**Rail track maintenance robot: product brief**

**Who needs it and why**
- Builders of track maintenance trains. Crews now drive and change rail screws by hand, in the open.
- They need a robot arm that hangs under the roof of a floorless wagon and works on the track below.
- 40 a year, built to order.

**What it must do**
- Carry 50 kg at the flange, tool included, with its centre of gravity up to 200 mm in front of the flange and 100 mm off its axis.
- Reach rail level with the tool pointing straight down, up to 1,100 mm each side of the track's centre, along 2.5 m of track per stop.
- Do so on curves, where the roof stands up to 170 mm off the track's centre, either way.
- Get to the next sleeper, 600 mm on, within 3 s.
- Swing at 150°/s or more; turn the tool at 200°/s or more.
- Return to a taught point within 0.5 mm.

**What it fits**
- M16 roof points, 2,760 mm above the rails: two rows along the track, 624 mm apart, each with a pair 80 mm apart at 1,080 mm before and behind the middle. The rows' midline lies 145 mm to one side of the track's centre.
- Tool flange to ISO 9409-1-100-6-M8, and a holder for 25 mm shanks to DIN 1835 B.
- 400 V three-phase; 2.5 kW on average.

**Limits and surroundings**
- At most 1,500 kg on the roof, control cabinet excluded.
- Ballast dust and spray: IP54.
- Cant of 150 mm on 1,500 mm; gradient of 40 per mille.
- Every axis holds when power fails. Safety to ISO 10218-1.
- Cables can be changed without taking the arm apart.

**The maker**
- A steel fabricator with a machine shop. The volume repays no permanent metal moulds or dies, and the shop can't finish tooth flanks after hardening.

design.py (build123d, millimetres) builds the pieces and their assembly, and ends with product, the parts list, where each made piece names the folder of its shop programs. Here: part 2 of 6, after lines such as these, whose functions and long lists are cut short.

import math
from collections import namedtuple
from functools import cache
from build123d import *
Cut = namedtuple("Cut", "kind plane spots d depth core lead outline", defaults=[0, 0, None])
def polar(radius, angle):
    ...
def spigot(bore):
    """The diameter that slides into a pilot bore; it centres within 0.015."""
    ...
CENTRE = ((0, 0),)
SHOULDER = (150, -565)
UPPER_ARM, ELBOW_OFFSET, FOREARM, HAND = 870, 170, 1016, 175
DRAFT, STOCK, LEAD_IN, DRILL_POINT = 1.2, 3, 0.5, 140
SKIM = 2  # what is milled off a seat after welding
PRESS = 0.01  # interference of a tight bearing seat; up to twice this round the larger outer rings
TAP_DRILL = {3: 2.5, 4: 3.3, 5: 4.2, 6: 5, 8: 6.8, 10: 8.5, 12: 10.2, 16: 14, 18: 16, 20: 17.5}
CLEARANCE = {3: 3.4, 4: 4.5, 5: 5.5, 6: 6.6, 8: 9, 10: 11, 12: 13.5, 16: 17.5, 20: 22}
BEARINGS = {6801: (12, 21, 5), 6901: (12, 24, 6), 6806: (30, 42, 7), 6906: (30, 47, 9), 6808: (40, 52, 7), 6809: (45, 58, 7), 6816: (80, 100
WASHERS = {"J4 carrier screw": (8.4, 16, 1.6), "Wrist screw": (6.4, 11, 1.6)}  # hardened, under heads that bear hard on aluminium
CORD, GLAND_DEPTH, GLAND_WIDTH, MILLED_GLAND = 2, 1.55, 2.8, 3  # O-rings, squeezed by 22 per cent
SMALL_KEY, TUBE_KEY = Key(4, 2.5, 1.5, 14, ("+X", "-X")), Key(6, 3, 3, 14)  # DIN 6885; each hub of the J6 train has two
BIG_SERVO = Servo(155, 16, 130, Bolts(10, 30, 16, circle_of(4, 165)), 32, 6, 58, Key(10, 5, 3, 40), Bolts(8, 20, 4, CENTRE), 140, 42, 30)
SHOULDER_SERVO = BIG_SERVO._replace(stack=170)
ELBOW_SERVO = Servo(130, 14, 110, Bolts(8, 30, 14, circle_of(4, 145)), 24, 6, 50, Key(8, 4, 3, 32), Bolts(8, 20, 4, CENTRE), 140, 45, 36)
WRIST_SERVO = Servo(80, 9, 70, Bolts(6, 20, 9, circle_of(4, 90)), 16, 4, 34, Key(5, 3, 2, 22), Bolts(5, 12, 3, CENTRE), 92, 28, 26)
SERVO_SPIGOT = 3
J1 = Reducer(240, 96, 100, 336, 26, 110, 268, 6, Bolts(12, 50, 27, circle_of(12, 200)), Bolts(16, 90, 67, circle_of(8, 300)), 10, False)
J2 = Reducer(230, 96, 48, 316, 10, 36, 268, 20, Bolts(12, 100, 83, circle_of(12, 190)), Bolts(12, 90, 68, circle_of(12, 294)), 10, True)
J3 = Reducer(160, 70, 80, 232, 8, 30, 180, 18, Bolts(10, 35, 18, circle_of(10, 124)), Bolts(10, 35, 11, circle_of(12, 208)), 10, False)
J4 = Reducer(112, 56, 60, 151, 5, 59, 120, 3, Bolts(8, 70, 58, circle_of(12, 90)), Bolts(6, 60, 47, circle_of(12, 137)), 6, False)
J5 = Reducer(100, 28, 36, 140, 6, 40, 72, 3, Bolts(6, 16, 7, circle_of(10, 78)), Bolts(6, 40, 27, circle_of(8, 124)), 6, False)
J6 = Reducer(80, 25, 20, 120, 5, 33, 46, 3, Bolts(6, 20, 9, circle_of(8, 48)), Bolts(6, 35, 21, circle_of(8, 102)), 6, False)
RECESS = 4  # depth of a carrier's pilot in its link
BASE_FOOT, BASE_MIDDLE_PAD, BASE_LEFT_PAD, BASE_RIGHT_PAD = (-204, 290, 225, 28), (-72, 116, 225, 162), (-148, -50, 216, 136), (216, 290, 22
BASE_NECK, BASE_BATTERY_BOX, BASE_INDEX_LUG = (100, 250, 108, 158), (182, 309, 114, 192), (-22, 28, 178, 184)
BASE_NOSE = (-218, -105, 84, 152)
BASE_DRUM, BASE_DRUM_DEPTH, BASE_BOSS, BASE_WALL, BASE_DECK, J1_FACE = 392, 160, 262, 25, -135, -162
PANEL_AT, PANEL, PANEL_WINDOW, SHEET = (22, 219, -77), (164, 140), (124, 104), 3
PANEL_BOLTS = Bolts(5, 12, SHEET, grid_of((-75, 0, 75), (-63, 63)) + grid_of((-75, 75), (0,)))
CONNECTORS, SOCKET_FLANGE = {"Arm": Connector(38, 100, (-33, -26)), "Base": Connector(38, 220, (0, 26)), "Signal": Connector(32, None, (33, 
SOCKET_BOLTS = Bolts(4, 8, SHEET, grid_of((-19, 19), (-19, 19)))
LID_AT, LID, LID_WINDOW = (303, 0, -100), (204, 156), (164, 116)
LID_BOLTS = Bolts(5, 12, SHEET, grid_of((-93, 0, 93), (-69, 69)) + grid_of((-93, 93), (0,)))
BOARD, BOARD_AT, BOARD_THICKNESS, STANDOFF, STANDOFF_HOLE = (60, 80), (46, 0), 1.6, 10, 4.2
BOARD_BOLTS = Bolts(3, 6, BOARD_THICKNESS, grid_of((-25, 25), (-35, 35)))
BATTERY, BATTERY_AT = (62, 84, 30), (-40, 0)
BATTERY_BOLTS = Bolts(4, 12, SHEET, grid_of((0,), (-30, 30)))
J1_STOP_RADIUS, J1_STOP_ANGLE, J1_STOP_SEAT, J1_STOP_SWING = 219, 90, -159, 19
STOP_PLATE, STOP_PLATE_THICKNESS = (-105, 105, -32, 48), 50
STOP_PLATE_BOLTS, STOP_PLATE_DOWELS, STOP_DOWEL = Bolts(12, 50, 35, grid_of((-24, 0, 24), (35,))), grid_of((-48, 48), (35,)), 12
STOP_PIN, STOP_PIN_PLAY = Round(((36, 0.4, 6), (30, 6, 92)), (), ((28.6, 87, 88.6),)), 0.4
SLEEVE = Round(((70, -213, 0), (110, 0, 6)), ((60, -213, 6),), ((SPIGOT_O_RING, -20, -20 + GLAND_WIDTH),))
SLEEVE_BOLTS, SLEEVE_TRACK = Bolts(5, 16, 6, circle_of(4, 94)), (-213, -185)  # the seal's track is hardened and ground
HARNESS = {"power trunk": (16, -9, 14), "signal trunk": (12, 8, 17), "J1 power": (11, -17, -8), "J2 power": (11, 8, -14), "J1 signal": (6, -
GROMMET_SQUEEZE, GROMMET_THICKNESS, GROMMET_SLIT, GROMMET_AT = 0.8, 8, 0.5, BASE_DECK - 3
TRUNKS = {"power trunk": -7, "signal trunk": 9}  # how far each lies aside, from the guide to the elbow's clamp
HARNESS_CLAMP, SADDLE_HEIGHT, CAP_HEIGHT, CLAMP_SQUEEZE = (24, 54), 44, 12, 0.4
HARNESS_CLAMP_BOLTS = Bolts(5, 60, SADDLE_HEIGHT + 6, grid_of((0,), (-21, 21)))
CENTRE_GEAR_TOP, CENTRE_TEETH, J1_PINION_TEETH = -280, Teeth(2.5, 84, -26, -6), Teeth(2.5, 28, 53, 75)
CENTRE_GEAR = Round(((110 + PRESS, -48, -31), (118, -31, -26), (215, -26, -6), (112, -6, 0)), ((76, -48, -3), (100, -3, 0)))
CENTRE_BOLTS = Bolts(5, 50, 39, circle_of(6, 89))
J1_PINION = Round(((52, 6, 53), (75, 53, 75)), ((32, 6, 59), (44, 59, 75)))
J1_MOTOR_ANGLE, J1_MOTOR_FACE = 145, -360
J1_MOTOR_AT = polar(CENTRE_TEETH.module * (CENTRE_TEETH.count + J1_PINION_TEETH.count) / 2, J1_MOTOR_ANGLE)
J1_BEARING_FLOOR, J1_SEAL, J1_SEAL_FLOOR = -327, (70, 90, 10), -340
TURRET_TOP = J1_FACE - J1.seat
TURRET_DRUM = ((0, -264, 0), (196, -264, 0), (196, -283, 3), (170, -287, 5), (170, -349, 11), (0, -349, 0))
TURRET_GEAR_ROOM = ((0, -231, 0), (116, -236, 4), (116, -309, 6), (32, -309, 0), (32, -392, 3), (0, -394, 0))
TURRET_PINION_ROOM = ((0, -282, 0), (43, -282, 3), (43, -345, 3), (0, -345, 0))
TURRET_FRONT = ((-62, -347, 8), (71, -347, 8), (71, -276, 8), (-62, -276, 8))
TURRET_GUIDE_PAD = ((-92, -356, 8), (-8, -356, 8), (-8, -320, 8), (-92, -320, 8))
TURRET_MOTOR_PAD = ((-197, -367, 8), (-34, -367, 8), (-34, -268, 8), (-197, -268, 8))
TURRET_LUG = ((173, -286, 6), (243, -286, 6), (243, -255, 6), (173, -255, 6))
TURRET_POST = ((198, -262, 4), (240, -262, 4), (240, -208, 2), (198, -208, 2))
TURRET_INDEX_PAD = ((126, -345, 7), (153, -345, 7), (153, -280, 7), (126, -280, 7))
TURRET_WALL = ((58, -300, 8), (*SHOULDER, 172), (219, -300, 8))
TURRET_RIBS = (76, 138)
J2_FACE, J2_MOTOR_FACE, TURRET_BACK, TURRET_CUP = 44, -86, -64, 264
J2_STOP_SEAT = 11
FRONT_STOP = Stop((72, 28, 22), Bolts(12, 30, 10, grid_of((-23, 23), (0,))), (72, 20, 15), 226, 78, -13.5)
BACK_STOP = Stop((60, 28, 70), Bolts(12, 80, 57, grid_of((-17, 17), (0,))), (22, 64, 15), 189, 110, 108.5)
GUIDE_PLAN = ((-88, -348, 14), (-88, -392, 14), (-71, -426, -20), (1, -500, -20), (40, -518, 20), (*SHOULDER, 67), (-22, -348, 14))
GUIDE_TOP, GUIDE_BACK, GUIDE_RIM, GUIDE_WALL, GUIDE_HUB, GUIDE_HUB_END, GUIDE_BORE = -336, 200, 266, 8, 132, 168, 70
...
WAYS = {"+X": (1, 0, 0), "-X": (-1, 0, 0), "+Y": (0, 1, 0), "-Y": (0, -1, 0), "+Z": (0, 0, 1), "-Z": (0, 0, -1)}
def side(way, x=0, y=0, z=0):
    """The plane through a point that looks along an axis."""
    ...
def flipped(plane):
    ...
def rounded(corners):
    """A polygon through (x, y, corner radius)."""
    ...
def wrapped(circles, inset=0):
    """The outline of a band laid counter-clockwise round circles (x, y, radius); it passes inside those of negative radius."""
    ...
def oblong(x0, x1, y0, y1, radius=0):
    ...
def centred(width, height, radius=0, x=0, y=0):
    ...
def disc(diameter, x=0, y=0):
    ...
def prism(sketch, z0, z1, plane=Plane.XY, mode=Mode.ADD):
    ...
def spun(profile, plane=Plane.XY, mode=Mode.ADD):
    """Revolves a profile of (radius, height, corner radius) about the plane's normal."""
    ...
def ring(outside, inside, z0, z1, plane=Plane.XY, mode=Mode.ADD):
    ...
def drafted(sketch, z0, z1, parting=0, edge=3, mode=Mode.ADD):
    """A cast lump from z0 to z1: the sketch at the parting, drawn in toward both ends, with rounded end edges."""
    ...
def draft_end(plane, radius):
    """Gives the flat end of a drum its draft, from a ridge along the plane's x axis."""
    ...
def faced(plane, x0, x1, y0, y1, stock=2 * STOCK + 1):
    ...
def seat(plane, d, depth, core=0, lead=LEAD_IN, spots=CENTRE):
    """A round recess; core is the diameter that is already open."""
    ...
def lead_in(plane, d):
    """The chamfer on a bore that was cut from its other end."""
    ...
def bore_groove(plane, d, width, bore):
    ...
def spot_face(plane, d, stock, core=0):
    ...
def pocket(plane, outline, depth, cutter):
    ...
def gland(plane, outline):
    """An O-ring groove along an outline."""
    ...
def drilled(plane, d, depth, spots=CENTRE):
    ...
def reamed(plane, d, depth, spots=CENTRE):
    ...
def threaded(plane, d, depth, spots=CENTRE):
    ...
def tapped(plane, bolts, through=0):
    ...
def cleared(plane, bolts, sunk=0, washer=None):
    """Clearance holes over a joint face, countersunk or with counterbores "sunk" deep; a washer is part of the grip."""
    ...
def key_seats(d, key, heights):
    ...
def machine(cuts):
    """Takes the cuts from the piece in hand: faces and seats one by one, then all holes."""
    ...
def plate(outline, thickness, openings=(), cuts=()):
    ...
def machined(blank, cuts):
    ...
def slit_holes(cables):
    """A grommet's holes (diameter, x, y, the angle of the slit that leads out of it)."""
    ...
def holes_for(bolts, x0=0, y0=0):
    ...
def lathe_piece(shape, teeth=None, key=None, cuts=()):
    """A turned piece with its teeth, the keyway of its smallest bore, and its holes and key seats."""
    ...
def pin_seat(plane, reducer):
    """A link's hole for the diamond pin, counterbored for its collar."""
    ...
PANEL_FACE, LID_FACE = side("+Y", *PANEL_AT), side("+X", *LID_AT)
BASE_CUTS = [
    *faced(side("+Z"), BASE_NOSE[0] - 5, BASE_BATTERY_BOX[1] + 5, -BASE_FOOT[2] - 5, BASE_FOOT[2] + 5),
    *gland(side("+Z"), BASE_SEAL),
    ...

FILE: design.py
def base_skin():
    with BuildPart() as skin:
        drafted(disc(BASE_DRUM), -BASE_DRUM_DEPTH, STOCK, STOCK, 6)
        for x0, x1, half, depth in (BASE_FOOT, BASE_MIDDLE_PAD, BASE_LEFT_PAD, BASE_RIGHT_PAD, BASE_NOSE, BASE_NECK, BASE_BATTERY_BOX):
            drafted(oblong(x0, x1, -half, half, 11), -depth, STOCK, STOCK, 4)
        drafted(disc(BASE_BOSS), J1_FACE - RECESS - STOCK, BASE_DECK, BASE_DECK, 0)
        x0, x1, reach, depth = BASE_INDEX_LUG
        drafted(oblong(x0, x1, -reach, 36 - reach, 6), -depth, BASE_DECK, BASE_DECK)
    return skin.part


def base_room():
    with BuildPart() as room:
        floor, wall = BASE_DECK + STOCK, BASE_WALL
        drafted(disc(BASE_DRUM - 2 * wall), floor, 40, STOCK, 8)
        drafted(disc(60), -200, floor + 10, floor + 10)
        for (x0, x1, half, depth), deck in ((BASE_MIDDLE_PAD, 32), (BASE_LEFT_PAD, wall), (BASE_NOSE, 24), (BASE_BATTERY_BOX, wall)):
            drafted(oblong(x0 + wall, x1 - wall, wall - half, half - wall, 12), deck - depth, 36, STOCK, 6)
        x0, x1, half, depth = BASE_NECK
        drafted(oblong(x0, x1, wall - half, half - wall, 12), floor + 4, 32, STOCK, 6)
        x0, x1, half, depth = BASE_RIGHT_PAD
        drafted(oblong(x0 + 18, x1 - 18, wall - half, half - wall, 12), wall - depth, 28, STOCK, 6)
        for face, window in ((PANEL_FACE, PANEL_WINDOW), (LID_FACE, LID_WINDOW)):
            prism(centred(*window, 11), -wall - 12, 12, face)
    return room.part


def casting(skin, room, cuts):
    with BuildPart() as piece:
        add(skin)
        if room:
            add(room, mode=Mode.SUBTRACT)
        machine(cuts)
    return piece.part


def make_base():
    return casting(base_skin(), base_room(), BASE_CUTS)


def make_connector_panel():
    sockets = [hole for shell, _, at in CONNECTORS.values() for hole in (disc(shell + 0.5, *at), *holes_for(SOCKET_BOLTS, *at))]
    return plate(centred(*PANEL, 6), SHEET, holes_for(PANEL_BOLTS) + sockets)


STANDOFFS_AT = tuple((BOARD_AT[0] + x, BOARD_AT[1] + y) for x, y in BOARD_BOLTS.spots)
LID_CUTS = reamed(side("+Z", z=SHEET), STANDOFF_HOLE, SHEET + 1, STANDOFFS_AT)


def make_battery_lid():
    return plate(centred(*LID, 6), SHEET, holes_for(LID_BOLTS) + holes_for(BATTERY_BOLTS, *BATTERY_AT), LID_CUTS)


def make_battery_board():
    return plate(centred(*BOARD), BOARD_THICKNESS, [disc(3.2, *at) for at in BOARD_BOLTS.spots])


def stop_slot(d):
    """A slot round the J1 axis."""
    end = J1_STOP_SWING - math.degrees(STOP_PIN_PLAY / 2 / J1_STOP_RADIUS)
    path = Pos(0, -J1_STOP_RADIUS) * Edge.make_circle(J1_STOP_RADIUS, start_angle=90 - end, end_angle=90 + end)
    return Face(Wire(path).offset_2d((d + STOP_PIN_PLAY) / 2))


(STOP_HEAD, _, STOP_HEAD_DEPTH), (STOP_SHANK, *_) = STOP_PIN.outer
STOP_PLATE_CUTS = [
    *pocket(side("-Z"), stop_slot(STOP_HEAD), STOP_HEAD_DEPTH, 20),
    *pocket(side("-Z", z=STOP_HEAD_DEPTH), stop_slot(STOP_SHANK), STOP_PLATE_THICKNESS - STOP_HEAD_DEPTH + 1, 20),
    *reamed(side("-Z"), STOP_DOWEL, STOP_DOWEL + 0.5, [(x, -y) for x, y in STOP_PLATE_DOWELS]),
    *cleared(side("+Z"), STOP_PLATE_BOLTS, STOP_PLATE_THICKNESS - STOP_PLATE_BOLTS.grip),
]


def make_stop_plate():
    return plate(oblong(*STOP_PLATE), STOP_PLATE_THICKNESS, cuts=STOP_PLATE_CUTS)


def make_stop_pin():
    return lathe_piece(STOP_PIN)


# ======== J1 drive

SLEEVE_CUTS = cleared(side("+Z"), SLEEVE_BOLTS)
CENTRE_GEAR_FACE = side("-Z", z=CENTRE_GEAR.inner[-1][1])
CENTRE_GEAR_CUTS = cleared(CENTRE_GEAR_FACE, CENTRE_BOLTS, 6)


def make_cable_sleeve():
    return lathe_piece(SLEEVE, cuts=SLEEVE_CUTS)


def make_harness_grommet():
    holes = slit_holes((d, x, -z, math.degrees(math.atan2(-z, x))) for d, x, z in HARNESS.values())
    return plate(disc(SLEEVE.inner[0][0] + 2 * GROMMET_SQUEEZE), GROMMET_THICKNESS, holes)


def clamp_half(z0, z1):
    """A half of the clamp on the two trunks; its seats are a little smaller than their sheaths."""
    with BuildPart() as half:
        prism(centred(*HARNESS_CLAMP, 2), z0, z1)
        for name, aside in TRUNKS.items():
            prism(disc(HARNESS[name][0] - CLAMP_SQUEEZE, aside, SADDLE_HEIGHT), -HARNESS_CLAMP[0], HARNESS_CLAMP[0], side("+X"), Mode.SUBTRACT)
        for _, y in HARNESS_CLAMP_BOLTS.spots:
            prism(centred(2 * HARNESS_CLAMP[0], 12, y=y + math.copysign(1, y)), HARNESS_CLAMP_BOLTS.grip, SADDLE_HEIGHT + CAP_HEIGHT, mode=Mode.SUBTRACT)
        machine(cleared(side("+Z"), HARNESS_CLAMP_BOLTS))
    return half.part


def make_clamp_saddle():
    return clamp_half(0, SADDLE_HEIGHT)


def make_clamp_cap():
    return clamp_half(SADDLE_HEIGHT, SADDLE_HEIGHT + CAP_HEIGHT)


def clamp_pad(plane):
    return Pos(0, 0, -plane.origin.Z) * plane.location * centred(HARNESS_CLAMP[0] + 4, HARNESS_CLAMP[1] + 4, 6)


def clamp_seat(plane, through=0):
    return pocket(plane.offset(STOCK + 1), centred(HARNESS_CLAMP[0] + 14, HARNESS_CLAMP[1] + 14, 11), STOCK + 1, 20) + tapped(plane, HARNESS_CLAMP_BOLTS, through)


def make_centre_gear():
    return lathe_piece(CENTRE_GEAR, CENTRE_TEETH, cuts=CENTRE_GEAR_CUTS)


def make_j1_pinion():
    return lathe_piece(J1_PINION, J1_PINION_TEETH, BIG_SERVO.key)


# ======== Turret and cable guide

def motor_seat(plane, servo, depth, through=0):
    return seat(plane, servo.pilot, depth) + tapped(plane, servo.bolts, through)


def coaxial_motor_seat(plane, servo, depth, core):
    """The pilot of a motor that is keyed straight into a reducer: it is cut from the reducer's side, in the set-up of that one's seat."""
    return seat(flipped(plane).offset(depth), servo.pilot, depth + STOCK + 1, core, 0) + lead_in(plane, servo.pilot) + tapped(plane, servo.bolts)


def grease_port(plane, depth, spot=0):
    """An M6 thread for a nipple or plug, drilled on into its chamber; "spot" is the depth of its spot face in a raw wall."""
    return [Cut("counterbore", plane.offset(spot), CENTRE, 12, spot)] * bool(spot) + threaded(plane, 6, 8) + drilled(plane, TAP_DRILL[6], depth)


J1_CASE_TURN = J1_MOTOR_ANGLE % 45  # puts the pinion midway between two case screws
J1_CASE_FACE = Plane(side("+Y", y=TURRET_TOP).location * Rot(0, 0, J1_CASE_TURN))
J1_MOTOR_PLANE = side("-Y", J1_MOTOR_AT[0], J1_MOTOR_FACE, -J1_MOTOR_AT[1])
J2_CASE_FACE, J2_MOTOR_PLANE = side("+Z", *SHOULDER, J2_FACE - J2.seat), side("-Z", *SHOULDER, J2_MOTOR_FACE)
J2_STOP_FACES = {stop: Plane(Pos(*SHOULDER, J2_STOP_SEAT) * Rot(0, 0, stop.angle) * Pos(stop.radius, 0) * Rot(0, 0, stop.turn)) for stop in (FRONT_STOP, BACK_STOP)}
STOP_SEATS = {FRONT_STOP: oblong(-38.5, 38.5, -34, 16.5, 6), BACK_STOP: centred(65, 33, 6)}
STOP_PAD_FACES = {FRONT_STOP: side("-Y", 0, -FRONT_STOP.block[1] / 2, FRONT_STOP.block[2] - FRONT_STOP.pad[1] / 2),
                  BACK_STOP: side("+X", BACK_STOP.block[0] / 2, (BACK_STOP.pad[0] - BACK_STOP.block[1]) / 2, BACK_STOP.block[2] - BACK_STOP.pad[1] / 2)}
GUIDE_FACE, POST_FACE = side("-Y", y=GUIDE_FOOT_FACE), side("+Y", (TURRET_POST[0][0] + TURRET_POST[1][0]) / 2, TURRET_POST[2][1] - STOCK)
GUIDE_BOLTS_BELOW = GUIDE_BOLTS._replace(spots=tuple((x, -y) for x, y in GUIDE_BOLTS.spots))
# Each grease chamber has an inlet and an outlet
J1_PORTS = [side("-Y", 14, -344, way * 108) for way in (-1, 1)]
J2_PORTS = [side("-Z", SHOULDER[0], SHOULDER[1] + way * 100, J2_MOTOR_FACE) for way in (-1, 1)]
TURRET_CUTS = [
    *spot_face(side("+Y", y=TURRET_TOP), J1.case + 6, 3 * STOCK, 220),
    *faced(POST_FACE, -34, 34, -40, 40, 8),
    *seat(side("+Y", y=TURRET_TOP), J1.pilot, J1.spigot + 1, 220),
    *seat(side("+Y", y=-309), BEARINGS[6822][1] - 2 * PRESS, -309 - J1_BEARING_FLOOR, 60),
    *seat(side("+Y", y=J1_BEARING_FLOOR), 128, 3, 60, 0),
    *seat(side("+Y", y=J1_SEAL_FLOOR + J1_SEAL[2]), *J1_SEAL[1:], 60),
    *seat(side("+Y", y=J1_SEAL_FLOOR), J1_SEAL[0] + 4, 30, 60, 0),
    *tapped(J1_CASE_FACE, J1.case_bolts),
    *faced(J1_MOTOR_PLANE, -86, 84, -90, 86, 8),
    *motor_seat(J1_MOTOR_PLANE, BIG_SERVO, SERVO_SPIGOT + 1),
    *seat(J1_MOTOR_PLANE.offset(-SERVO_SPIGOT - 1), 80, 14, lead=0),
    *faced(GUIDE_FACE, -96, -4, 40, 190, 8),
    *tapped(GUIDE_FACE, GUIDE_BOLTS_BELOW),
    *(cut for port in J1_PORTS for cut in grease_port(port, 40, 4)),
    *spot_face(J2_CASE_FACE, J2.case + 34, 8, 228),
    *seat(J2_CASE_FACE, J2.pilot, J2.spigot + 2, 228),
    *(cut for stop, face in J2_STOP_FACES.items() for cut in pocket(face.offset(4), STOP_SEATS[stop], 4, 10) + tapped(face, stop.bolts) + reamed(face, STOP_DOWEL, STOP_DOWEL + 0.5)),
    *spot_face(J2_MOTOR_PLANE, 232, 2 * STOCK, 112),
    *coaxial_motor_seat(J2_MOTOR_PLANE, SHOULDER_SERVO, 28, 112),
    *cleared(flipped(J2_CASE_FACE), J2.case_bolts, 6),
    *(cut for port in J2_PORTS for cut in grease_port(port, 28)),
]


def turret_skin():
    with BuildPart() as skin:
        spun(TURRET_DRUM, Plane(side("+Y").location * Rot(0, 0, 50)))
        draft_end(side("+Y", y=TURRET_DRUM[0][1]), 200)
        draft_end(side("-Y", y=TURRET_DRUM[-1][1]), 200)
        drafted(rounded(TURRET_FRONT), 0, 180)
        drafted(rounded(TURRET_GUIDE_PAD), 0, 158)
        drafted(rounded(TURRET_MOTOR_PAD), -166, 0)
        drafted(rounded(TURRET_LUG), -50, 104, edge=2)
        drafted(rounded(TURRET_POST), -34, 34, edge=1.5)
        drafted(rounded(TURRET_INDEX_PAD), 0, 128, edge=2)
        drafted(wrapped(TURRET_WALL), TURRET_BACK, J2_STOP_SEAT + STOCK, edge=5)
        drafted(disc(TURRET_CUP, *SHOULDER), J2_MOTOR_FACE + 2, 0, edge=8)
        drafted(disc(226, *SHOULDER), J2_MOTOR_FACE - STOCK, 0, edge=0)
        for x in TURRET_RIBS:
            add(turret_rib(x))
    return skin.part


def turret_rib(x):
    with BuildPart() as rib:
        reach = math.sqrt(166 ** 2 - x ** 2)
        drafted(oblong(x - 14, x + 14, -470, -320, 8), -reach, 0)
        prism(rounded([(-345, -reach - 1, 0), (-480, -50, 0), (-480, -200, 0)]), -20, 20, side("+X", x), Mode.SUBTRACT)
    return rib.part


def turret_room():
    with BuildPart() as room:
        spun(TURRET_GEAR_ROOM, side("+Y"))
        spun(TURRET_PINION_ROOM, side("+Y", J1_MOTOR_AT[0], 0, -J1_MOTOR_AT[1]))
        drafted(disc(J2.carrier + 10, *SHOULDER), -60, 45, edge=5)
        drafted(disc(120, *SHOULDER), -115, -50, -50)
    return room.part


def make_turret():
    return casting(turret_skin(), turret_room(), TURRET_CUTS)


def stop_block_cuts(stop):
    return cleared(side("+Z"), stop.bolts, stop.block[2] - stop.bolts.grip) + reamed(side("-Z"), STOP_DOWEL, STOP_DOWEL + 0.5)


def make_stop_block(stop):
    return plate(centred(*stop.block[:2]), stop.block[2], cuts=stop_block_cuts(stop))


def make_stop_pad(stop):
    return plate(centred(*stop.pad[:2], 2), stop.pad[2])


GUIDE_PARTING, GUIDE_FLOOR = GUIDE_BACK + 5, GUIDE_BACK + GUIDE_WALL
GUIDE_CLAMP_FACE = Plane(Pos(*GUIDE_CLAMP_AT) * Rot(0, 0, GUIDE_CLAMP_ANGLE))
GUIDE_CUTS = [
    *faced(side("+Z", z=GUIDE_RIM), -108, 222, -638, -328),
    *seat(side("+Z", *SHOULDER, GUIDE_FLOOR), GUIDE_BORE, GUIDE_FLOOR - GUIDE_HUB_END + 1, lead=0),
    *seat(side("+Z", *GUIDE_INLET_AT, GUIDE_FLOOR + 4), GUIDE_INLET, GUIDE_WALL + 5, lead=0),
    *clamp_seat(GUIDE_CLAMP_FACE, through=GUIDE_CLAMP_AT[2] - GUIDE_BACK),
    *tapped(side("+Z", z=GUIDE_RIM), GUIDE_COVER_BOLTS),
    *faced(side("+Y", y=GUIDE_TOP), -106, 0, -GUIDE_RIM - 4, 4 - GUIDE_BACK),
    *faced(flipped(GUIDE_FACE), -100, 0, -GUIDE_BACK + 4, -100, 7),
    *cleared(GUIDE_FACE, GUIDE_BOLTS_BELOW, 5),
]


def guide_trough():
    with BuildPart() as trough:
        top = GUIDE_RIM + STOCK + 1
        drafted(wrapped(GUIDE_PLAN, GUIDE_WALL), GUIDE_FLOOR, top, top)
        drafted(clamp_pad(GUIDE_CLAMP_FACE), GUIDE_BACK, GUIDE_CLAMP_AT[2] + STOCK, GUIDE_BACK, 0, Mode.SUBTRACT)
        for spot in GUIDE_COVER_BOLTS.spots:
            drafted(disc(30, *spot), GUIDE_BACK, top + 1, GUIDE_BACK, 0, Mode.SUBTRACT)
    return trough.part


def guide_skin():
    with BuildPart() as skin:
        drafted(wrapped(GUIDE_PLAN), GUIDE_BACK, GUIDE_RIM + STOCK, GUIDE_PARTING, 2.5)
        drafted(disc(GUIDE_HUB, *SHOULDER), GUIDE_HUB_END, GUIDE_PARTING, GUIDE_PARTING, 6)
        drafted(rounded(GUIDE_FOOT), 108, GUIDE_PARTING, GUIDE_PARTING, 1.5)
        add(guide_trough(), mode=Mode.SUBTRACT)
    return skin.part


def make_cable_guide():
    return casting(guide_skin(), None, GUIDE_CUTS)


def crowned(inset):
    with BuildPart() as body:
        prism(wrapped(GUIDE_PLAN, 1 + 2 * inset), GUIDE_RIM - inset, 290)
        prism(rounded([*((x, z - inset, r) for x, z, r in GUIDE_CROWN), (230, 300, 0), (-125, 300, 0)]), 300, 660, Plane.XZ, Mode.SUBTRACT)
        for spot in GUIDE_COVER_BOLTS.spots if inset else ():
            prism(disc(20, *spot), GUIDE_BACK, 290, mode=Mode.SUBTRACT)
    return body.part


def make_guide_cover():
    with BuildPart() as cover:
        prism(rounded(GUIDE_SKIRT), GUIDE_RIM, GUIDE_RIM + PRINT_WALL)
        add(crowned(0))
        add(crowned(PRINT_WALL), mode=Mode.SUBTRACT)
        machine(cleared(side("+Z", z=GUIDE_RIM), GUIDE_COVER_BOLTS, 14))
    return cover.part


# ======== Upper arm

ARM_J2_FACE, ARM_J3_FACE, ARM_CAP_FACE = side("-Z", z=J2_FACE), side("-Z", UPPER_ARM, 0, J3_FACE), side("+Z", UPPER_ARM, 0, ARM_TOP)
ARM_WINDOW_FACE, ARM_CLAMP_FACE = side("-Z", ARM_WINDOW_X, 0, ARM_BELLY[1][1]), side("+Z", *ARM_CLAMP_AT)
ARM_FLOOR_FACE, J3_SLEEVE_FACE = side("+Z", UPPER_ARM, 0, ARM_END_FLOOR), side("+Z", UPPER_ARM, 0, J3_SLEEVE_SEAT)
UPPER_ARM_CUTS = [
    *spot_face(ARM_J2_FACE.offset(RECESS), ARM_HUB + 14, 2 * STOCK),
    *seat(ARM_J2_FACE.offset(RECESS), J2.carrier, RECESS),
    *tapped(ARM_J2_FACE, J2.carrier_bolts), *pin_seat(ARM_J2_FACE, J2),
    *spot_face(ARM_J3_FACE.offset(RECESS), 220, 2 * STOCK),
    *seat(ARM_J3_FACE.offset(RECESS), J3.carrier, RECESS),
    *pin_seat(ARM_J3_FACE, J3),
    *pocket(ARM_WINDOW_FACE.offset(1), centred(*ARM_WINDOW), ARM_WALL + 3, 20),
    *pocket(side("+Z", z=ARM_PARTING + 8), oblong(-ARM_HUB / 2 - 26, 3 - ARM_HUB / 2, -48, 48, 11), 50, 20),  # flat where the gate was
    *faced(ARM_CAP_FACE, -124, 124, -124, 124),
    *tapped(ARM_CAP_FACE, ARM_CAP_BOLTS),
    *pocket(side("+Z", ARM_THROAT_X, 0, ARM_TOP), centred(*ARM_THROAT), ARM_TOP - J3_SLEEVE_SEAT, 20),
    *seat(ARM_FLOOR_FACE, J3_SLEEVE.outer[1][0] + 4, ARM_END_FLOOR - J3_SLEEVE_SEAT, lead=0),
    *seat(J3_SLEEVE_FACE, J3_SLEEVE.outer[0][0] + 0.1, J3_SLEEVE_SEAT - J3_FACE + 1, lead=1),
    *pocket(ARM_FLOOR_FACE, oblong(ARM_THROAT_X - UPPER_ARM, -20, -ARM_LANE[0] / 2, ARM_LANE[0] / 2, 11), ARM_LANE[1], 20),
    *tapped(J3_SLEEVE_FACE, J3_SLEEVE_BOLTS),
    *cleared(flipped(ARM_J3_FACE), J3.carrier_bolts, ARM_END_FLOOR - J3_FACE - J3.carrier_bolts.grip),
    *faced(side("+Z", z=ARM_MOUTH_RIM), 90, ARM_MOUTH[1] - 1, -ARM_HALF - 4, ARM_HALF + 4, 4),
    *tapped(side("+Z", z=ARM_MOUTH_RIM), ARM_COVER_BOLTS),
    *clamp_seat(ARM_CLAMP_FACE),
]


def under_belly(rise):
    """Takes away what lies behind the slope by which the arm thins from shoulder to elbow."""
    (x0, z0), (x1, z1) = ARM_BELLY
    prism(rounded([(x0, z0 + rise, 0), (x0, 0, 0), (UPPER_ARM, 0, 0), (UPPER_ARM, z1 + rise, 0), (x1, z1 + rise, 0)]), -130, 130, Plane.XZ, Mode.SUBTRACT)

def upper_arm_skin():
    with BuildPart() as skin:
        drafted(wrapped(ARM_FLARE), ARM_BELLY[0][1], ARM_PARTING + 5, ARM_PARTING, 4)
        under_belly(0.5)
        drafted(wrapped(ARM_BEAM), ARM_PARTING, ARM_TOP - 1, ARM_PARTING, 9)
        (crease, foot, fall), top, far = ARM_CREASE, ARM_TOP - 1, UPPER_ARM + 130
        prism(rounded([(2 * crease - foot, top + fall, 0), (foot, top - fall, 0), (far, top - fall, 0), (far, top + fall, 0)]), -130, 130, Plane.XZ, Mode.SUBTRACT)
        drafted(wrapped(ARM_BEAM), ARM_BELLY[1][1], ARM_PARTING, ARM_PARTING, 0)
        drafted(disc(210, UPPER_ARM), J3_FACE - RECESS - STOCK, ARM_PARTING, ARM_PARTING, 0)
        drafted(wrapped(ARM_CAP, 1), ARM_TOP - 12, ARM_TOP + STOCK, ARM_TOP - 12, 0)
        drafted(rounded(ARM_LUG), 18, ARM_PARTING, ARM_PARTING)
        lug_start, *lug = ARM_BACK_LUG
        for start, z in ((lug_start, 18), (ARM_DISH / 2, J2_FACE)):
            drafted(Rot(0, 0, ARM_BACK_LUG_ANGLE) * oblong(start, *lug, 6), z, ARM_PARTING, ARM_PARTING)
        drafted(disc(ARM_END_DISH, UPPER_ARM), ARM_END_FLOOR, ARM_TOP + 5, ARM_TOP + 5, 8, Mode.SUBTRACT)
        rim, end = ARM_MOUTH_RIM + STOCK, ARM_MOUTH[1]
        prism(rounded([(80, rim, 0), (end, rim, 0), (end + 2, ARM_TOP + 5, 0), (80, ARM_TOP + 5, 0)]), -100, 100, Plane.XZ, Mode.SUBTRACT)
    return skin.part


def shoulder_dish():
    with BuildPart() as dish:
        drafted(disc(ARM_DISH), ARM_DISH_FLOOR, 130, ARM_PARTING + 6, 5)
        turn = Rot(0, 0, ARM_RIB_ANGLE)
        drafted(turn * oblong(44, 160, -6, 6, 4), 70, 97, 70, 2, Mode.SUBTRACT)
        drafted(turn * disc(36, 136), 70, 101, 70, 3, Mode.SUBTRACT)
        drafted(oblong(99, 200, -ARM_HALF - 1, ARM_HALF + 1, 13), 70, 140, 70, 0, Mode.SUBTRACT)
    return dish.part


def upper_arm_room():
    with BuildPart() as room:
        half, (start, end, mouth) = ARM_HALF - ARM_WALL, ARM_MOUTH
        prism(oblong(-half, half, ARM_BELLY[0][1] + ARM_WALL, ARM_TOP - 1 - ARM_WALL, 8), end + 12, ARM_ROOM_END, side("+X"))
        under_belly(ARM_WALL + 0.5)
        drafted(oblong(165, end + 40, -mouth - 8, mouth + 8, 12), 56, 124, ARM_PARTING, 6)
        drafted(oblong(start - 40, end - 6, -mouth, mouth, 12), ARM_DISH_FLOOR + 2, 185, ARM_PARTING, 5)
        drafted(centred(ARM_WINDOW[0] - 2 * STOCK, ARM_WINDOW[1] - 2 * STOCK, ARM_WINDOW[2] - STOCK, ARM_WINDOW_X), 55, 125, ARM_PARTING)
        drafted(clamp_pad(ARM_CLAMP_FACE), 50, ARM_CLAMP_AT[2] + STOCK, 50, 0, Mode.SUBTRACT)
        add(shoulder_dish())
    return room.part


def make_upper_arm():
    return casting(upper_arm_skin(), upper_arm_room(), UPPER_ARM_CUTS)


def make_window_grommet():
    length, width, corner = ARM_WINDOW
    return plate(centred(length + 2 * GROMMET_SQUEEZE, width + 2 * GROMMET_SQUEEZE, corner + GROMMET_SQUEEZE), GROMMET_THICKNESS)


def make_fairlead():
    """It keeps the trunks off the throat's edges, and lets them turn. They are laid into it through its slot, and the arm's cap holds it down."""
    (length, width, corner), (eye_width, eye_height) = ARM_THROAT, FAIRLEAD_EYE
    height, level = ARM_TOP - J3_SLEEVE_SEAT, TRUNK_LEVEL - J3_SLEEVE_SEAT
    with BuildPart() as fairlead:
        prism(centred(length - FAIRLEAD_PLAY, width - FAIRLEAD_PLAY, corner), 0, height)
        with BuildPart(mode=Mode.SUBTRACT):
            for way in (-1, 1):
                end, r, lip = length / 2, eye_height / 2, FAIRLEAD_LIP
                spun([(0, -end, 0), (r + lip, -end, 0), (r, 2 * lip - end, 4 * lip), (r, end - 2 * lip, 4 * lip), (r + lip, end, 0), (0, end, 0)], side("+X", 0, way * (eye_width - eye_height) / 2, level))
            waist = [(way * x, level + way * y, radius) for way in (1, -1) for x, y, radius in ((end, r + lip, 0), (end - 2 * lip, r, 4 * lip), (2 * lip - end, r, 4 * lip), (-end, r + lip, 0))]
            prism(rounded(waist), (eye_height - eye_width) / 2, (eye_width - eye_height) / 2, Plane.XZ)
        prism(centred(length, FAIRLEAD_SLOT), level, height, mode=Mode.SUBTRACT)
    return fairlead.part


def make_arm_cover():
    with BuildPart() as cover:
        (start, end, mouth), rim, top, wall = ARM_MOUTH, ARM_MOUTH_RIM, ARM_COVER_TOP, PRINT_WALL
        prism(rounded([(start, rim, 0), (end - 2, rim, 0), (end - 2, top, 0), (start + 20, top, 6), (start, top - 14, 0)]), -ARM_COVER_HALF, ARM_COVER_HALF, Plane.XZ)
        prism(rounded([(start - 1, rim, 0), (end - 6, rim, 0), (end - 6, top - wall, 0), (start + 21, top - wall, 4), (start - 1, top - 15 - wall, 0)]), -mouth, mouth, Plane.XZ, Mode.SUBTRACT)
        machine(cleared(side("+Z", z=rim), ARM_COVER_BOLTS, 7))
    return cover.part


ARM_CAP_CUTS = cleared(side("+Z", UPPER_ARM), ARM_CAP_BOLTS)


def make_arm_cap():
    return plate(wrapped(ARM_CAP), ARM_CAP_THICKNESS, cuts=ARM_CAP_CUTS)


# ======== Elbow

def wrist_motor_plane(axis):
    y, z = polar(WRIST_CENTRES, WRIST_MOTOR_ANGLE[axis])
    return side("-X", GEARBOX_REAR, y - ELBOW_OFFSET, z)


J3_CASE_FACE, J3_MOTOR_PLANE = side("+Z", z=J3_FACE - J3.seat), side("-Z", *J3_MOTOR_AT, J3_MOTOR_FACE)
NOSE_FACE, HOOD_FACE = side("+X", GEARBOX_FRONT, -ELBOW_OFFSET), side("+Z", z=ELBOW_SIDE)
BREAKOUT_PAD, ELBOW_CLAMP_FACE = side("-Z", *BREAKOUT_AT, ELBOW_BACK - 2), Plane((ELBOW_CLAMP_X, 0, J3_MOTOR_FACE), WAYS["-X"], WAYS["-Z"])
J3_PORTS = [side("-Z", *polar(60, angle), J3_MOTOR_FACE) for angle in (0, -120)]
GEARBOX_PORTS = [side("-X", GEARBOX_REAR, -160, 30), side("-Z", 120, -210, GEARBOX_BACK + 2)]  # the three gear pairs lie between inlet and outlet
ELBOW_CUTS = [
    *faced(HOOD_FACE, 44, 158, GEARBOX_Y[0] - 4, -70, 8),
    *spot_face(J3_CASE_FACE, CASE_CLEARING, ELBOW_SIDE - J3_CASE_FACE.origin.Z + 1, 160),
    *seat(J3_CASE_FACE, J3.pilot, J3.spigot + 2, 160),
    *seat(side("+Z", z=J3_GEAR_ROOM[1]), BEARINGS[6816][1] - PRESS, J3_GEAR_ROOM[1] - J3_BEARING_FLOOR, 48),
    *seat(side("+Z", z=J3_BEARING_FLOOR), 94, J3_BEARING_FLOOR - J3_SEAL_FLOOR - J3_SEAL[2], 48, 0),
    *seat(side("+Z", z=J3_SEAL_FLOOR + J3_SEAL[2]), *J3_SEAL[1:], 48),
    *seat(side("+Z", z=J3_SEAL_FLOOR), J3_SEAL[0] + 4, J3_SEAL_FLOOR - J3_MOTOR_FACE + 1, 48, 0),
    *tapped(J3_CASE_FACE, J3.case_bolts),
    *tapped(HOOD_FACE, HOOD_BOLTS),
    *faced(J3_MOTOR_PLANE, -86, 76, -72, 180),
    *motor_seat(J3_MOTOR_PLANE, ELBOW_SERVO, SERVO_SPIGOT + 1),
    *seat(J3_MOTOR_PLANE.offset(-SERVO_SPIGOT - 1), J3_PINION_ROOM[0], J3_PINION_ROOM[1] - J3_MOTOR_FACE - SERVO_SPIGOT - 1, lead=0),
    *seat(side("-Z", *J3_MOTOR_AT, J3_PINION_ROOM[1]), J3_SCREW_ROOM[0], J3_SCREW_ROOM[1] - J3_PINION_ROOM[1], lead=0),
    *tapped(ELBOW_CLAMP_FACE, HARNESS_CLAMP_BOLTS),
    *(cut for port in J3_PORTS for cut in grease_port(port, 31)),
    *faced(BREAKOUT_PAD, -32, 32, -68, 68, STOCK + 1),
    *tapped(BREAKOUT_PAD, BREAKOUT_BOLTS),
    *faced(NOSE_FACE, -116, 100, -116, 100, 8),
    *seat(NOSE_FACE, round(NOSE.outer[0][0]), 17, 96),
    *spot_face(side("+X", SHAFT_END_ROOM[1], -ELBOW_OFFSET), SHAFT_END_ROOM[0], 2 * STOCK),
    *tapped(NOSE_FACE, NOSE_BOLTS, GEARBOX_FRONT - GEARBOX_ROOM_X[1]),
    *faced(side("-X", GEARBOX_REAR), GEARBOX_Y[0] - 4, -146, -96, 116),
    *faced(side("-X", GEARBOX_REAR), -176, GEARBOX_Y[1] + 20, 20, 116),
    *(cut for axis in WRIST_MOTOR_ANGLE for cut in motor_seat(wrist_motor_plane(axis), WRIST_SERVO, 13, through=GEARBOX_ROOM_X[0] - GEARBOX_REAR)),
    *grease_port(GEARBOX_PORTS[0], 14),
    *grease_port(GEARBOX_PORTS[1], 31, 3),
]


def elbow_skin():
    with BuildPart() as skin:
        drafted(wrapped(ELBOW_TRAY), ELBOW_BACK, 52, edge=4)
        drafted(wrapped(ELBOW_TRAY_ROOM), 22, 60, 60, 3, Mode.SUBTRACT)
        drafted(rounded(ELBOW_TRAY_STEP), 36, 60, 60, 3, Mode.SUBTRACT)
        drafted(disc(ELBOW_BARREL), ELBOW_BACK - 1, J3_CASE_FACE.origin.Z + STOCK, edge=2)
        for pad in (disc(J3_BACK_BOSS), centred(ELBOW_SERVO.side + 2, ELBOW_SERVO.side + 2, 16, *J3_MOTOR_AT), centred(HARNESS_CLAMP[0] + 4, HARNESS_CLAMP[1] + 6, 6, ELBOW_CLAMP_X)):
            drafted(pad, J3_MOTOR_FACE - STOCK, 0, edge=0)
        drafted(disc(J3_PINION_BOSS[0], *J3_MOTOR_AT), 0, J3_PINION_BOSS[1], edge=8)
        drafted(centred(BREAKOUT[0] + 2, BREAKOUT[1] + 34, 8, *BREAKOUT_AT), BREAKOUT_PAD.origin.Z - STOCK, 0, edge=0)
        drafted(rounded(ELBOW_LUG), ELBOW_BACK, 50, edge=4)
        drafted(rounded(ELBOW_WEB), ELBOW_BACK + 1, 28, edge=4)
        drafted(oblong(GEARBOX_REAR - 5, GEARBOX_FRONT + 5, *GEARBOX_Y, 9), GEARBOX_BACK, ELBOW_SIDE + STOCK, edge=2.5)
        spun([(0, -30, 0), (NOSE.outer[1][0] / 2, -26, 5), (NOSE.outer[1][0] / 2, STOCK, 0), (0, STOCK + 4, 0)], NOSE_FACE)
    return skin.part


def elbow_room():
    with BuildPart() as room:
        prism(wrapped(GEARBOX_ROOM), *GEARBOX_ROOM_X, side("+X", 0, -ELBOW_OFFSET))
        spun([(0, -20, 0), (50, -20, 0), (50, 60, 3), (0, 62, 0)], NOSE_FACE)
        drafted(disc(J3_GEAR_ROOM[0]), J3_GEAR_ROOM[1], 105, 20, 4)
        drafted(disc(J3_SEAL[0] + 4 - 2 * STOCK), -58, 8)
        drafted(disc(J3_PINION_ROOM[0] - 2 * STOCK, *J3_MOTOR_AT), -58, J3_PINION_ROOM[1] - STOCK)
    return room.part


def make_elbow_housing():
    return casting(elbow_skin(), elbow_room(), ELBOW_CUTS)


J3_SLEEVE_CUTS = cleared(side("+Z"), J3_SLEEVE_BOLTS)
J3_GEAR_FACE = side("-Z", z=J3_GEAR.inner[-1][1])
J3_GEAR_CUTS = cleared(J3_GEAR_FACE, J3_GEAR_BOLTS)


def make_j3_sleeve():
    return lathe_piece(J3_SLEEVE, cuts=J3_SLEEVE_CUTS)


def make_j3_gear():
    return lathe_piece(J3_GEAR, J3_GEAR_TEETH, cuts=J3_GEAR_CUTS)


def make_j3_pinion():
    return lathe_piece(J3_PINION, J3_PINION_TEETH, ELBOW_SERVO.key)


HOOD_CUTS = cleared(side("+Z"), HOOD_BOLTS)


def make_motor_shield():
    return plate(rounded(HOOD), HOOD_BOLTS.grip, cuts=HOOD_CUTS)


NOSE_PORT_FACE = side("+Y", 0, *NOSE_PORT[1:])
NOSE_CUTS = [
    *cleared(side("+Z", z=GEARBOX_FRONT), NOSE_BOLTS, 25), *pin_seat(side("+Z", z=J4_FACE), J4), *cleared(side("-Z", z=J4_FACE), J4.carrier_bolts, 10.6, WASHERS["J4 carrier screw"]),
    *(cut for x, y0, y1 in NOSE_FLATS for cut in pocket(side("+X", x + 2 * STOCK), oblong(y0, y1, NOSE_FLATS_FROM, NOSE.outer[1][2] + 8, 7), 2 * STOCK, 12)),
    *drilled(side("+X", NOSE_FLATS[0][0], 0, NOSE_MARK[2]), *NOSE_MARK[:2]),
    *spot_face(NOSE_PORT_FACE, NOSE_PORT[0], STOCK + 1), *grease_port(NOSE_PORT_FACE, 66),
]


def make_elbow_nose():
    return lathe_piece(NOSE, cuts=NOSE_CUTS)


# ======== Wrist gear train

J4_TUBE_CUTS = key_seats(J4_TUBE.outer[-1][0], TUBE_KEY, J4_KEYS)
J5_TUBE_CUTS = key_seats(J5_TUBE.outer[-1][0], TUBE_KEY, J5_KEYS)
J6_SHAFT_CUTS = key_seats(J6_SHAFT.outer[-1][0], SMALL_KEY, J6_KEYS)
GEAR_SHAFT_CUTS = key_seats(GEAR_SHAFT.outer[0][0], SMALL_KEY, GEAR_SHAFT_KEYS)


def make_j4_pinion():
    return lathe_piece(PINIONS[4], PINION_TEETH[4], WRIST_SERVO.key)


def make_j5_pinion():
    return lathe_piece(PINIONS[5], PINION_TEETH[5], WRIST_SERVO.key)


def make_j6_pinion():
    return lathe_piece(PINIONS[6], PINION_TEETH[6], WRIST_SERVO.key)


def make_j5_wheel():
    return lathe_piece(J5_WHEEL, WHEEL_TEETH[5], TUBE_KEY)


def make_j6_wheel():
    return lathe_piece(J6_WHEEL, WHEEL_TEETH[6], SMALL_KEY)


def make_j4_tube():
    return lathe_piece(J4_TUBE, WHEEL_TEETH[4], cuts=J4_TUBE_CUTS)


def make_j5_tube():
    return lathe_piece(J5_TUBE, cuts=J5_TUBE_CUTS)


def make_j6_shaft():
    return lathe_piece(J6_SHAFT, cuts=J6_SHAFT_CUTS)


def make_bevel_cartridge():
    return lathe_piece(CARTRIDGE)


def make_gear_shaft():
    return lathe_piece(GEAR_SHAFT, SPUR_TEETH, cuts=GEAR_SHAFT_CUTS)


def make_idler():
    return lathe_piece(IDLER, SPUR_TEETH)


def make_idler_pin():
    return lathe_piece(IDLER_PIN)


def make_seal_sleeve():
    return lathe_piece(SEAL_SLEEVE)


def make_needle_spacer():
    return lathe_piece(NEEDLE_SPACER)


def make_bearing_spacer():
    return lathe_piece(SPACER)


def make_inner_spacer():
    return lathe_piece(INNER_SPACER)


# ======== Forearm

FOREARM_ROOT_FACE, FOREARM_END_FACE = side("-X", FOREARM_ROOT), side("+X", FOREARM_END)
WRIST_DOWEL = ((math.hypot(*WRIST_BOLTS.spots[0]), 0),)
FLANGE_BACK = FOREARM_END - FOREARM_FLANGE
FOREARM_CUTS = [
    *faced(FOREARM_ROOT_FACE, -80, 80, -80, 80),
    *seat(FOREARM_ROOT_FACE, J4.pilot, J4.spigot + 1, 96),
    *tapped(FOREARM_ROOT_FACE, J4.case_bolts),
    *faced(FOREARM_END_FACE, -60, 60, -60, 60),
    *seat(FOREARM_END_FACE, round(CARTRIDGE.outer[0][0]), 15, 52),
    *drilled(FOREARM_END_FACE, CLEARANCE[WRIST_BOLTS.d], FOREARM_FLANGE + STOCK + 1, WRIST_BOLTS.spots),
    *reamed(FOREARM_END_FACE, 6, 6.5, WRIST_DOWEL),
    *(cut for way in ("+Y", "+Z", "-Y", "-Z") for cut in pocket(side(way, FLANGE_BACK - FOREARM_FLUTE[0] / 2).offset(FOREARM_FLATS / 2 + 20), centred(*FOREARM_FLUTE), 20, 12)),
]


def forearm_skin():
    with BuildPart() as skin:
        spun(FOREARM_SKIN, side("+X"))
        prism(rounded(FOREARM_NECK), 730, FLANGE_BACK + 4, side("+X"))
        drafted(rounded(FOREARM_BOSS), -16, 16)
    return skin.part


def forearm_room():
    with BuildPart() as room:
        spun(FOREARM_ROOM, side("+X"))
    return room.part


def make_forearm():
    return casting(forearm_skin(), forearm_room(), FOREARM_CUTS)


# ======== Wrist

def shaft_bore(x, floor, relief):
    """The seat of a gear shaft's two bearings, with the relief under them and the groove of their circlip."""
    top, (_, d, width) = side("+Z", x, 0, JOURNAL_TOP), BEARINGS[6901]
    groove = bore_groove(side("+Z", x, 0, UPPER_BEARING + width + 1.3), d + 1.2, 1.3, d)
    return seat(top, d, JOURNAL_TOP - floor) + seat(side("+Z", x, 0, floor), 21, relief, lead=0) + groove


HEAD_FACE, J5_CASE_FACE, J6_CASE_FACE = side("-X", FOREARM_END - FOREARM), side("-Z", z=J5_FACE + J5.seat), side("+X", J6_FACE - J6.seat)
HEAD_PORTS = [side("-Z", -108, 0, -40), side("+X", 44)]  # the bevels lie between inlet and outlet, which is open to a key with J5 at 90 degrees
# The two case screws under the neck have blind holes, which stop short of the grease chamber; the other six go through the flange
J5_BLIND_BOLTS, J5_THROUGH_BOLTS = (J5.case_bolts._replace(spots=tuple((x, y) for x, y in J5.case_bolts.spots if (x < -abs(y)) == blind)) for blind in (True, False))
HEAD_CUTS = [
    *faced(J5_CASE_FACE, -75, 75, -75, 75),
    *seat(J5_CASE_FACE, J5.pilot, 2 * J5.spigot, 60),
    *seat(J5_CASE_FACE, HEAD_CHAMBER, BEVEL_ROOF - J5_CASE_FACE.origin.Z, lead=0),
    *tapped(J5_CASE_FACE, J5_THROUGH_BOLTS, through=17),
    *tapped(J5_CASE_FACE, J5_BLIND_BOLTS),
    *(cut for port in HEAD_PORTS for cut in grease_port(port, 11, 3)),
    *faced(side("+Z", z=JOURNAL_TOP), -34, 34, -34, 34, 4),
    Cut("journal", side("+Z", z=JOURNAL_TOP), CENTRE, BEARINGS[6808][0], JOURNAL_TOP - HEAD_SHOULDER, 52, LEAD_IN),
    *shaft_bore(0, LOWER_BEARING, 6),
    *faced(HEAD_FACE, -60, 60, -60, 60),
    *seat(HEAD_FACE, round(CARTRIDGE.outer[1][0]), CARTRIDGE.outer[1][2] - FOREARM_END, 58, 1),
    *seat(HEAD_FACE.offset(FOREARM_END - CARTRIDGE.outer[1][2]), *HEAD_NECK_BORE, 58, 0),
    *tapped(HEAD_FACE, WRIST_BOLTS),
    *reamed(HEAD_FACE, 6, 6.5, WRIST_DOWEL),
]


def head_skin():
    with BuildPart() as skin:
        spun(HEAD_BARREL)
        draft_end(side("-Z", z=HEAD_BARREL[0][1]), 80)
        spun(HEAD_NECK, side("+X"))
    return skin.part


def head_room():
    with BuildPart() as room:
        spun(HEAD_BARREL_ROOM)
        spun(HEAD_NECK_ROOM, side("+X"))
    return room.part


def make_wrist_housing():
    return casting(head_skin(), head_room(), HEAD_CUTS)


GEAR_COVER_FACE, CHEEK_FACE = side("+Z", z=GEAR_CASE_Z[1]), side("-Z", z=CHEEK_Z[1])
YOKE_RING_AT, IDLER_PIN_FOOT = YOKE_BEARING + BEARINGS[6808][2], IDLER_PIN.outer[0]
YOKE_PORTS = [side(way, YOKE_RECESS_AT[0], WAYS[way][1] * YOKE_RECESS_AT[1]) for way in ("+Y", "-Y")]
GEAR_COVER_SEAL = wrapped(GEAR_CASE_ROOM, -MILLED_GLAND)
YOKE_CUTS = [
    *faced(GEAR_COVER_FACE, -74, 122, -53, 53),
    *pocket(GEAR_COVER_FACE, wrapped(GEAR_CASE_ROOM), GEAR_CASE_Z[1] - JOURNAL_TOP, 20),
    *seat(side("+Z", z=JOURNAL_TOP), BEARINGS[6808][1] - 2 * PRESS, JOURNAL_TOP - YOKE_BEARING),
    *seat(side("+Z", z=YOKE_BEARING), YOKE_SHOULDER, YOKE_BEARING - GEAR_CASE_Z[0] + 1, lead=0),
    *bore_groove(side("+Z", z=YOKE_RING_AT + YOKE_RING_GROOVE[1]), *YOKE_RING_GROOVE, BEARINGS[6808][1]),
    *seat(side("-Z", z=GEAR_CASE_Z[0]), YOKE_SEAL[1], YOKE_SEAL_FLOOR - GEAR_CASE_Z[0], YOKE_SHOULDER),
    *seat(side("+Z", IDLER_X, 0, JOURNAL_TOP), round(IDLER_PIN_FOOT[0]), JOURNAL_TOP - IDLER_PIN_FOOT[1] + 0.5),
    *shaft_bore(LAY_X, LOWER_BEARING, 6),
    *gland(GEAR_COVER_FACE, GEAR_COVER_SEAL),
    *tapped(GEAR_COVER_FACE, GEAR_COVER_BOLTS),
    *faced(CHEEK_FACE, 62, 132, -62, 62),
    *tapped(CHEEK_FACE, CHEEK_BOLTS),
    *reamed(CHEEK_FACE, 6, 6.5, CHEEK_DOWELS),
    *seat(side("-Z", LAY_X, 0, CHEEK_Z[1]), SEALING_CAP[0], SEALING_CAP_SEAT - CHEEK_Z[1]),
    *seat(side("-Z", LAY_X, 0, SEALING_CAP_SEAT), LAY_CHAMBER, BEVEL_ROOF - SEALING_CAP_SEAT, lead=0),
    *faced(J6_CASE_FACE, -66, 66, -74, 70, 8),
    *seat(J6_CASE_FACE, J6.pilot, J6.spigot + 1, 32),
    *seat(J6_CASE_FACE, J6_CHAMBER[0], J6_CASE_FACE.origin.X - J6_CHAMBER[1], 32, 0),
    *tapped(J6_CASE_FACE, J6.case_bolts),
    *(cut for port in YOKE_PORTS for cut in pocket(port.offset(5), centred(*YOKE_RECESS), 5, 12) + grease_port(port, 38)),
]


def yoke_skin():
    with BuildPart() as skin:
        drafted(rounded(GEAR_CASE), GEAR_CASE_Z[0], GEAR_CASE_Z[1] + STOCK, YOKE_PARTING, 2)
        drafted(rounded(YOKE_BLOCK), -29, 62, YOKE_PARTING, 2)
        drafted(rounded(YOKE_LEG), CHEEK_Z[1] - STOCK, YOKE_PARTING, YOKE_PARTING, 2)
    return skin.part


def yoke_room():
    with BuildPart() as room:
        ring(J6_CHAMBER[0] - 2 * STOCK, 0, LAY_X - 4, 135, side("+X"))
    return room.part


def make_wrist_yoke():
    return casting(yoke_skin(), yoke_room(), YOKE_CUTS)


GEAR_COVER_CUTS = cleared(side("+Z"), GEAR_COVER_BOLTS)


def make_gear_cover():
    return plate(rounded(GEAR_CASE), GEAR_COVER_BOLTS.grip, cuts=GEAR_COVER_CUTS)


CHEEK_CUTS = [
    *seat(flipped(CHEEK_FACE), CHEEK_ROOM, CHEEK_Z[1] - J5_FACE - 3),
    *seat(side("+Z", z=J5_FACE + 3), J5.carrier, 3),
    *pin_seat(side("+Z", z=J5_FACE), J5),
    *reamed(flipped(CHEEK_FACE), 6, 6.5, CHEEK_DOWELS),
    *cleared(side("-Z", z=J5_FACE), J5.carrier_bolts, J5_FACE - CHEEK_Z[0] - J5.carrier_bolts.grip),
    *drilled(flipped(CHEEK_FACE), CLEARANCE[CHEEK_BOLTS.d], CHEEK_BOLTS.grip + 1, CHEEK_BOLTS.spots),
    cleared(CHEEK_FACE, CHEEK_BOLTS, CHEEK_Z[1] - CHEEK_Z[0] - CHEEK_BOLTS.grip)[0],
]


def make_wrist_cheek():
    with BuildPart() as cheek:
        prism(wrapped(CHEEK), *CHEEK_Z)
        machine(CHEEK_CUTS)
    return cheek.part


# ======== Tool flange and end piece

TOOL_DOWEL_AT = ((TOOL_CIRCLE / 2, 0),)

FLANGE_CUTS = [
    *tapped(side("+Z", z=HAND), TOOL_BOLTS), *reamed(side("+Z", z=HAND), TOOL_DOWEL, TOOL_DOWEL + 0.5, TOOL_DOWEL_AT),
    *cleared(side("+Z", z=J6_FACE), J6.carrier_bolts, 7), *pin_seat(side("-Z", z=J6_FACE), J6),
]
ADAPTER_FACE = side("+Z", z=ADAPTER_THICKNESS)
ADAPTER_CUTS = [
    Cut("journal", side("-Z", z=-ADAPTER_SPIGOT), CENTRE, spigot(FLANGE.inner[-1][0]), ADAPTER_SPIGOT, 1.45 * TOOL_PLATE, LEAD_IN),
    *drilled(ADAPTER_FACE, CLEARANCE[TOOL_BOLTS.d], ADAPTER_THICKNESS + 1, TOOL_BOLTS.spots),
    *reamed(ADAPTER_FACE, TOOL_DOWEL, ADAPTER_THICKNESS + 1, TOOL_DOWEL_AT),
    *reamed(ADAPTER_FACE, CENTRE_DOWEL[0], ADAPTER_THICKNESS + ADAPTER_SPIGOT + 1),
]
END_PLATE_CUTS = [
    *cleared(side("+Z"), TOOL_BOLTS._replace(grip=TOOL_BOLTS.grip - ADAPTER_THICKNESS), ADAPTER_THICKNESS + END_PLATE_THICKNESS - TOOL_BOLTS.grip),
    *cleared(side("-Z", z=END_PLATE_THICKNESS), END_PIECE_BOLTS),
    *reamed(side("-Z"), TOOL_DOWEL, END_PLATE_THICKNESS + 1, TOOL_DOWEL_AT), *reamed(side("-Z"), CENTRE_DOWEL[0], END_PLATE_THICKNESS + 1),
]
LOCK_SCREW_FACES = [side("-Y", 0, END_PIECE_FLUTE[2] - END_PIECE_SIDE / 2, z) for z in LOCK_SCREW_AT]
END_PIECE_CUTS = [
    Cut("journal", side("+Z", z=END_PIECE_LENGTH), CENTRE, END_PIECE_NOSE, END_PIECE_LENGTH - END_PIECE_BODY, 96, 3),
    *reamed(side("+Z", z=END_PIECE_LENGTH), *END_PIECE_SOCKET), *tapped(side("-Z"), END_PIECE_BOLTS),
    *reamed(side("-Z"), CENTRE_DOWEL[0], CENTRE_DOWEL[1] - ADAPTER_THICKNESS - END_PLATE_THICKNESS + 0.5),
    *(cut for way in ("+X", "+Y", "-X", "-Y") for cut in pocket(side(way, z=END_PIECE_FLUTE[1] / 2 + 4).offset(END_PIECE_SIDE / 2), centred(*END_PIECE_FLUTE[:2], 7), END_PIECE_FLUTE[2], 12)),
    *(cut for face in LOCK_SCREW_FACES for cut in threaded(face, LOCK_SCREW[0], 24)),
]


def make_tool_flange():
    return lathe_piece(FLANGE, cuts=FLANGE_CUTS)


def adapter_blank():
    with BuildPart() as blank:
        prism(centred(TOOL_PLATE, TOOL_PLATE, 4), -ADAPTER_SPIGOT, ADAPTER_THICKNESS)
    return blank.part


def make_adapter_plate():
    return machined(adapter_blank(), ADAPTER_CUTS)


def make_end_plate():
    return plate(rounded(END_PLATE), END_PLATE_THICKNESS, [disc(14, *END_PLATE_EYE)], END_PLATE_CUTS)


def make_end_piece():
    return plate(centred(END_PIECE_SIDE, END_PIECE_SIDE, END_PIECE_CORNER), END_PIECE_LENGTH, cuts=END_PIECE_CUTS)


# ======== Gantry

def hollow_section(width, height, wall, length, cuts=()):
    """A box section that lies along x, about its own middle."""
    with BuildPart() as piece:
        prism(centred(width, height, 1.5 * wall), -length / 2, length / 2, side("+X"))
        prism(centred(width - 2 * wall, height - 2 * wall, wall / 2), -length / 2, length / 2, side("+X"), Mode.SUBTRACT)
        machine(cuts)
    return piece.part


def turned_by(plane, angle):
    return Plane(plane.location * Rot(0, 0, angle))


BEAM_Y, BEAM_TOP, FASCIA_Y = BRIDGE_FACE - BEAM / 2, BEAM_BOTTOM + BEAM, BRIDGE_FACE + FASCIA_THICKNESS
SIDE_BEAM_LENGTH, WHEEL_BOX_LENGTH = 2 * (BRIDGE_FACE - BEAM), WHEEL_BOX_Z[1] - WHEEL_BOX_Z[0]
RUNWAY_EDGE, TREAD_HEIGHT = RUNWAY_INNER + RUNWAY_FLANGE[0], RUNWAY_FLANGE[1] - SKIM
WHEEL_HEIGHT, ROLLER_HEIGHT, KEEPER_HEIGHT = RUNWAY_BOTTOM - WHEEL[0] / 2 + TYRE_SQUEEZE, RUNWAY_BOTTOM + TREAD_HEIGHT + ROLLER.tread / 2, RUNWAY_BOTTOM - KEEPER.tread / 2 + KEEPER_PRELOAD
SIDE_ROLLER_AT = (RUNWAY_EDGE + ROLLER.tread / 2 - HANGER_X, SIDE_ROLLER_Y)
BUFFER_POST_X = TRAVEL + FASCIA_Y + BUFFER_PLATE_THICKNESS + BUFFER[1] + BUFFER_POST[0] / 2
SLIDE_STOP_X = SLIDE_BEAMS_X[1] + CROSS_TRAVEL[1] + SLIDE_BEAM[0] / 2 + STOP_BUFFER[1] + END_STOP[0] / 2
POST_FACES = [side("-Z", way * BUFFER_POST_X, BUFFER_X - RUNWAY_INNER - RUNWAY_FLANGE[0] / 2, -SKIM) for way in (-1, 1)]
SLIDE_STOPS = [turned_by(side("-Z", way * SLIDE_STOP_X, BEAM_Y - END_STOP_Y, -BEAM / 2), 90 + 90 * way) for way in (-1, 1)]
STOP_BUFFER_FACE = side("+X", END_STOP[0] / 2, 0, STOP_BUFFER_AT)
RAIL_PAD_FACE, RAIL_FACE = side("-Z", 0, BEAM_Y - RAIL_Y, -BEAM / 2), side("+Z", z=RAIL_PAD[2] - DATUM)
TRAVEL_MOTOR_FACE = side("+Z", DRIVE_TEETH.z1 + 1 + RACK_PAD[0] - RUNWAY_INNER, 0, BEAM / 2)
DRIVE_RADIUS = DRIVE_TEETH.module * DRIVE_TEETH.count / 2
RUNWAY_BOX_HEIGHT = RUNWAY_BOTTOM + RUNWAY_FLANGE[1] + RUNWAY_BOX[1] / 2
RACK_PAD_AT = (-BEAM_Y, -RUNWAY_BOX[0] / 2, TRAVEL_AXIS_HEIGHT + DRIVE_RADIUS - RACK_HOLE_HEIGHT - RUNWAY_BOX_HEIGHT)
RACK_SEAT = (-RACK_LENGTH / 2 - 1, RACK_LENGTH / 2 + 1, -RACK_BAR, RACK_BAR)
PAD_RACK_FACE, BAR_RACK_FACE = (turned_by(side("-Y", 0, y, z), 180) for y, z in ((-RACK_PAD[0], RACK_HOLE_HEIGHT), (-RACK_BAR / 2, RACK_BAR + RACK_BACK - RACK_DROP)))
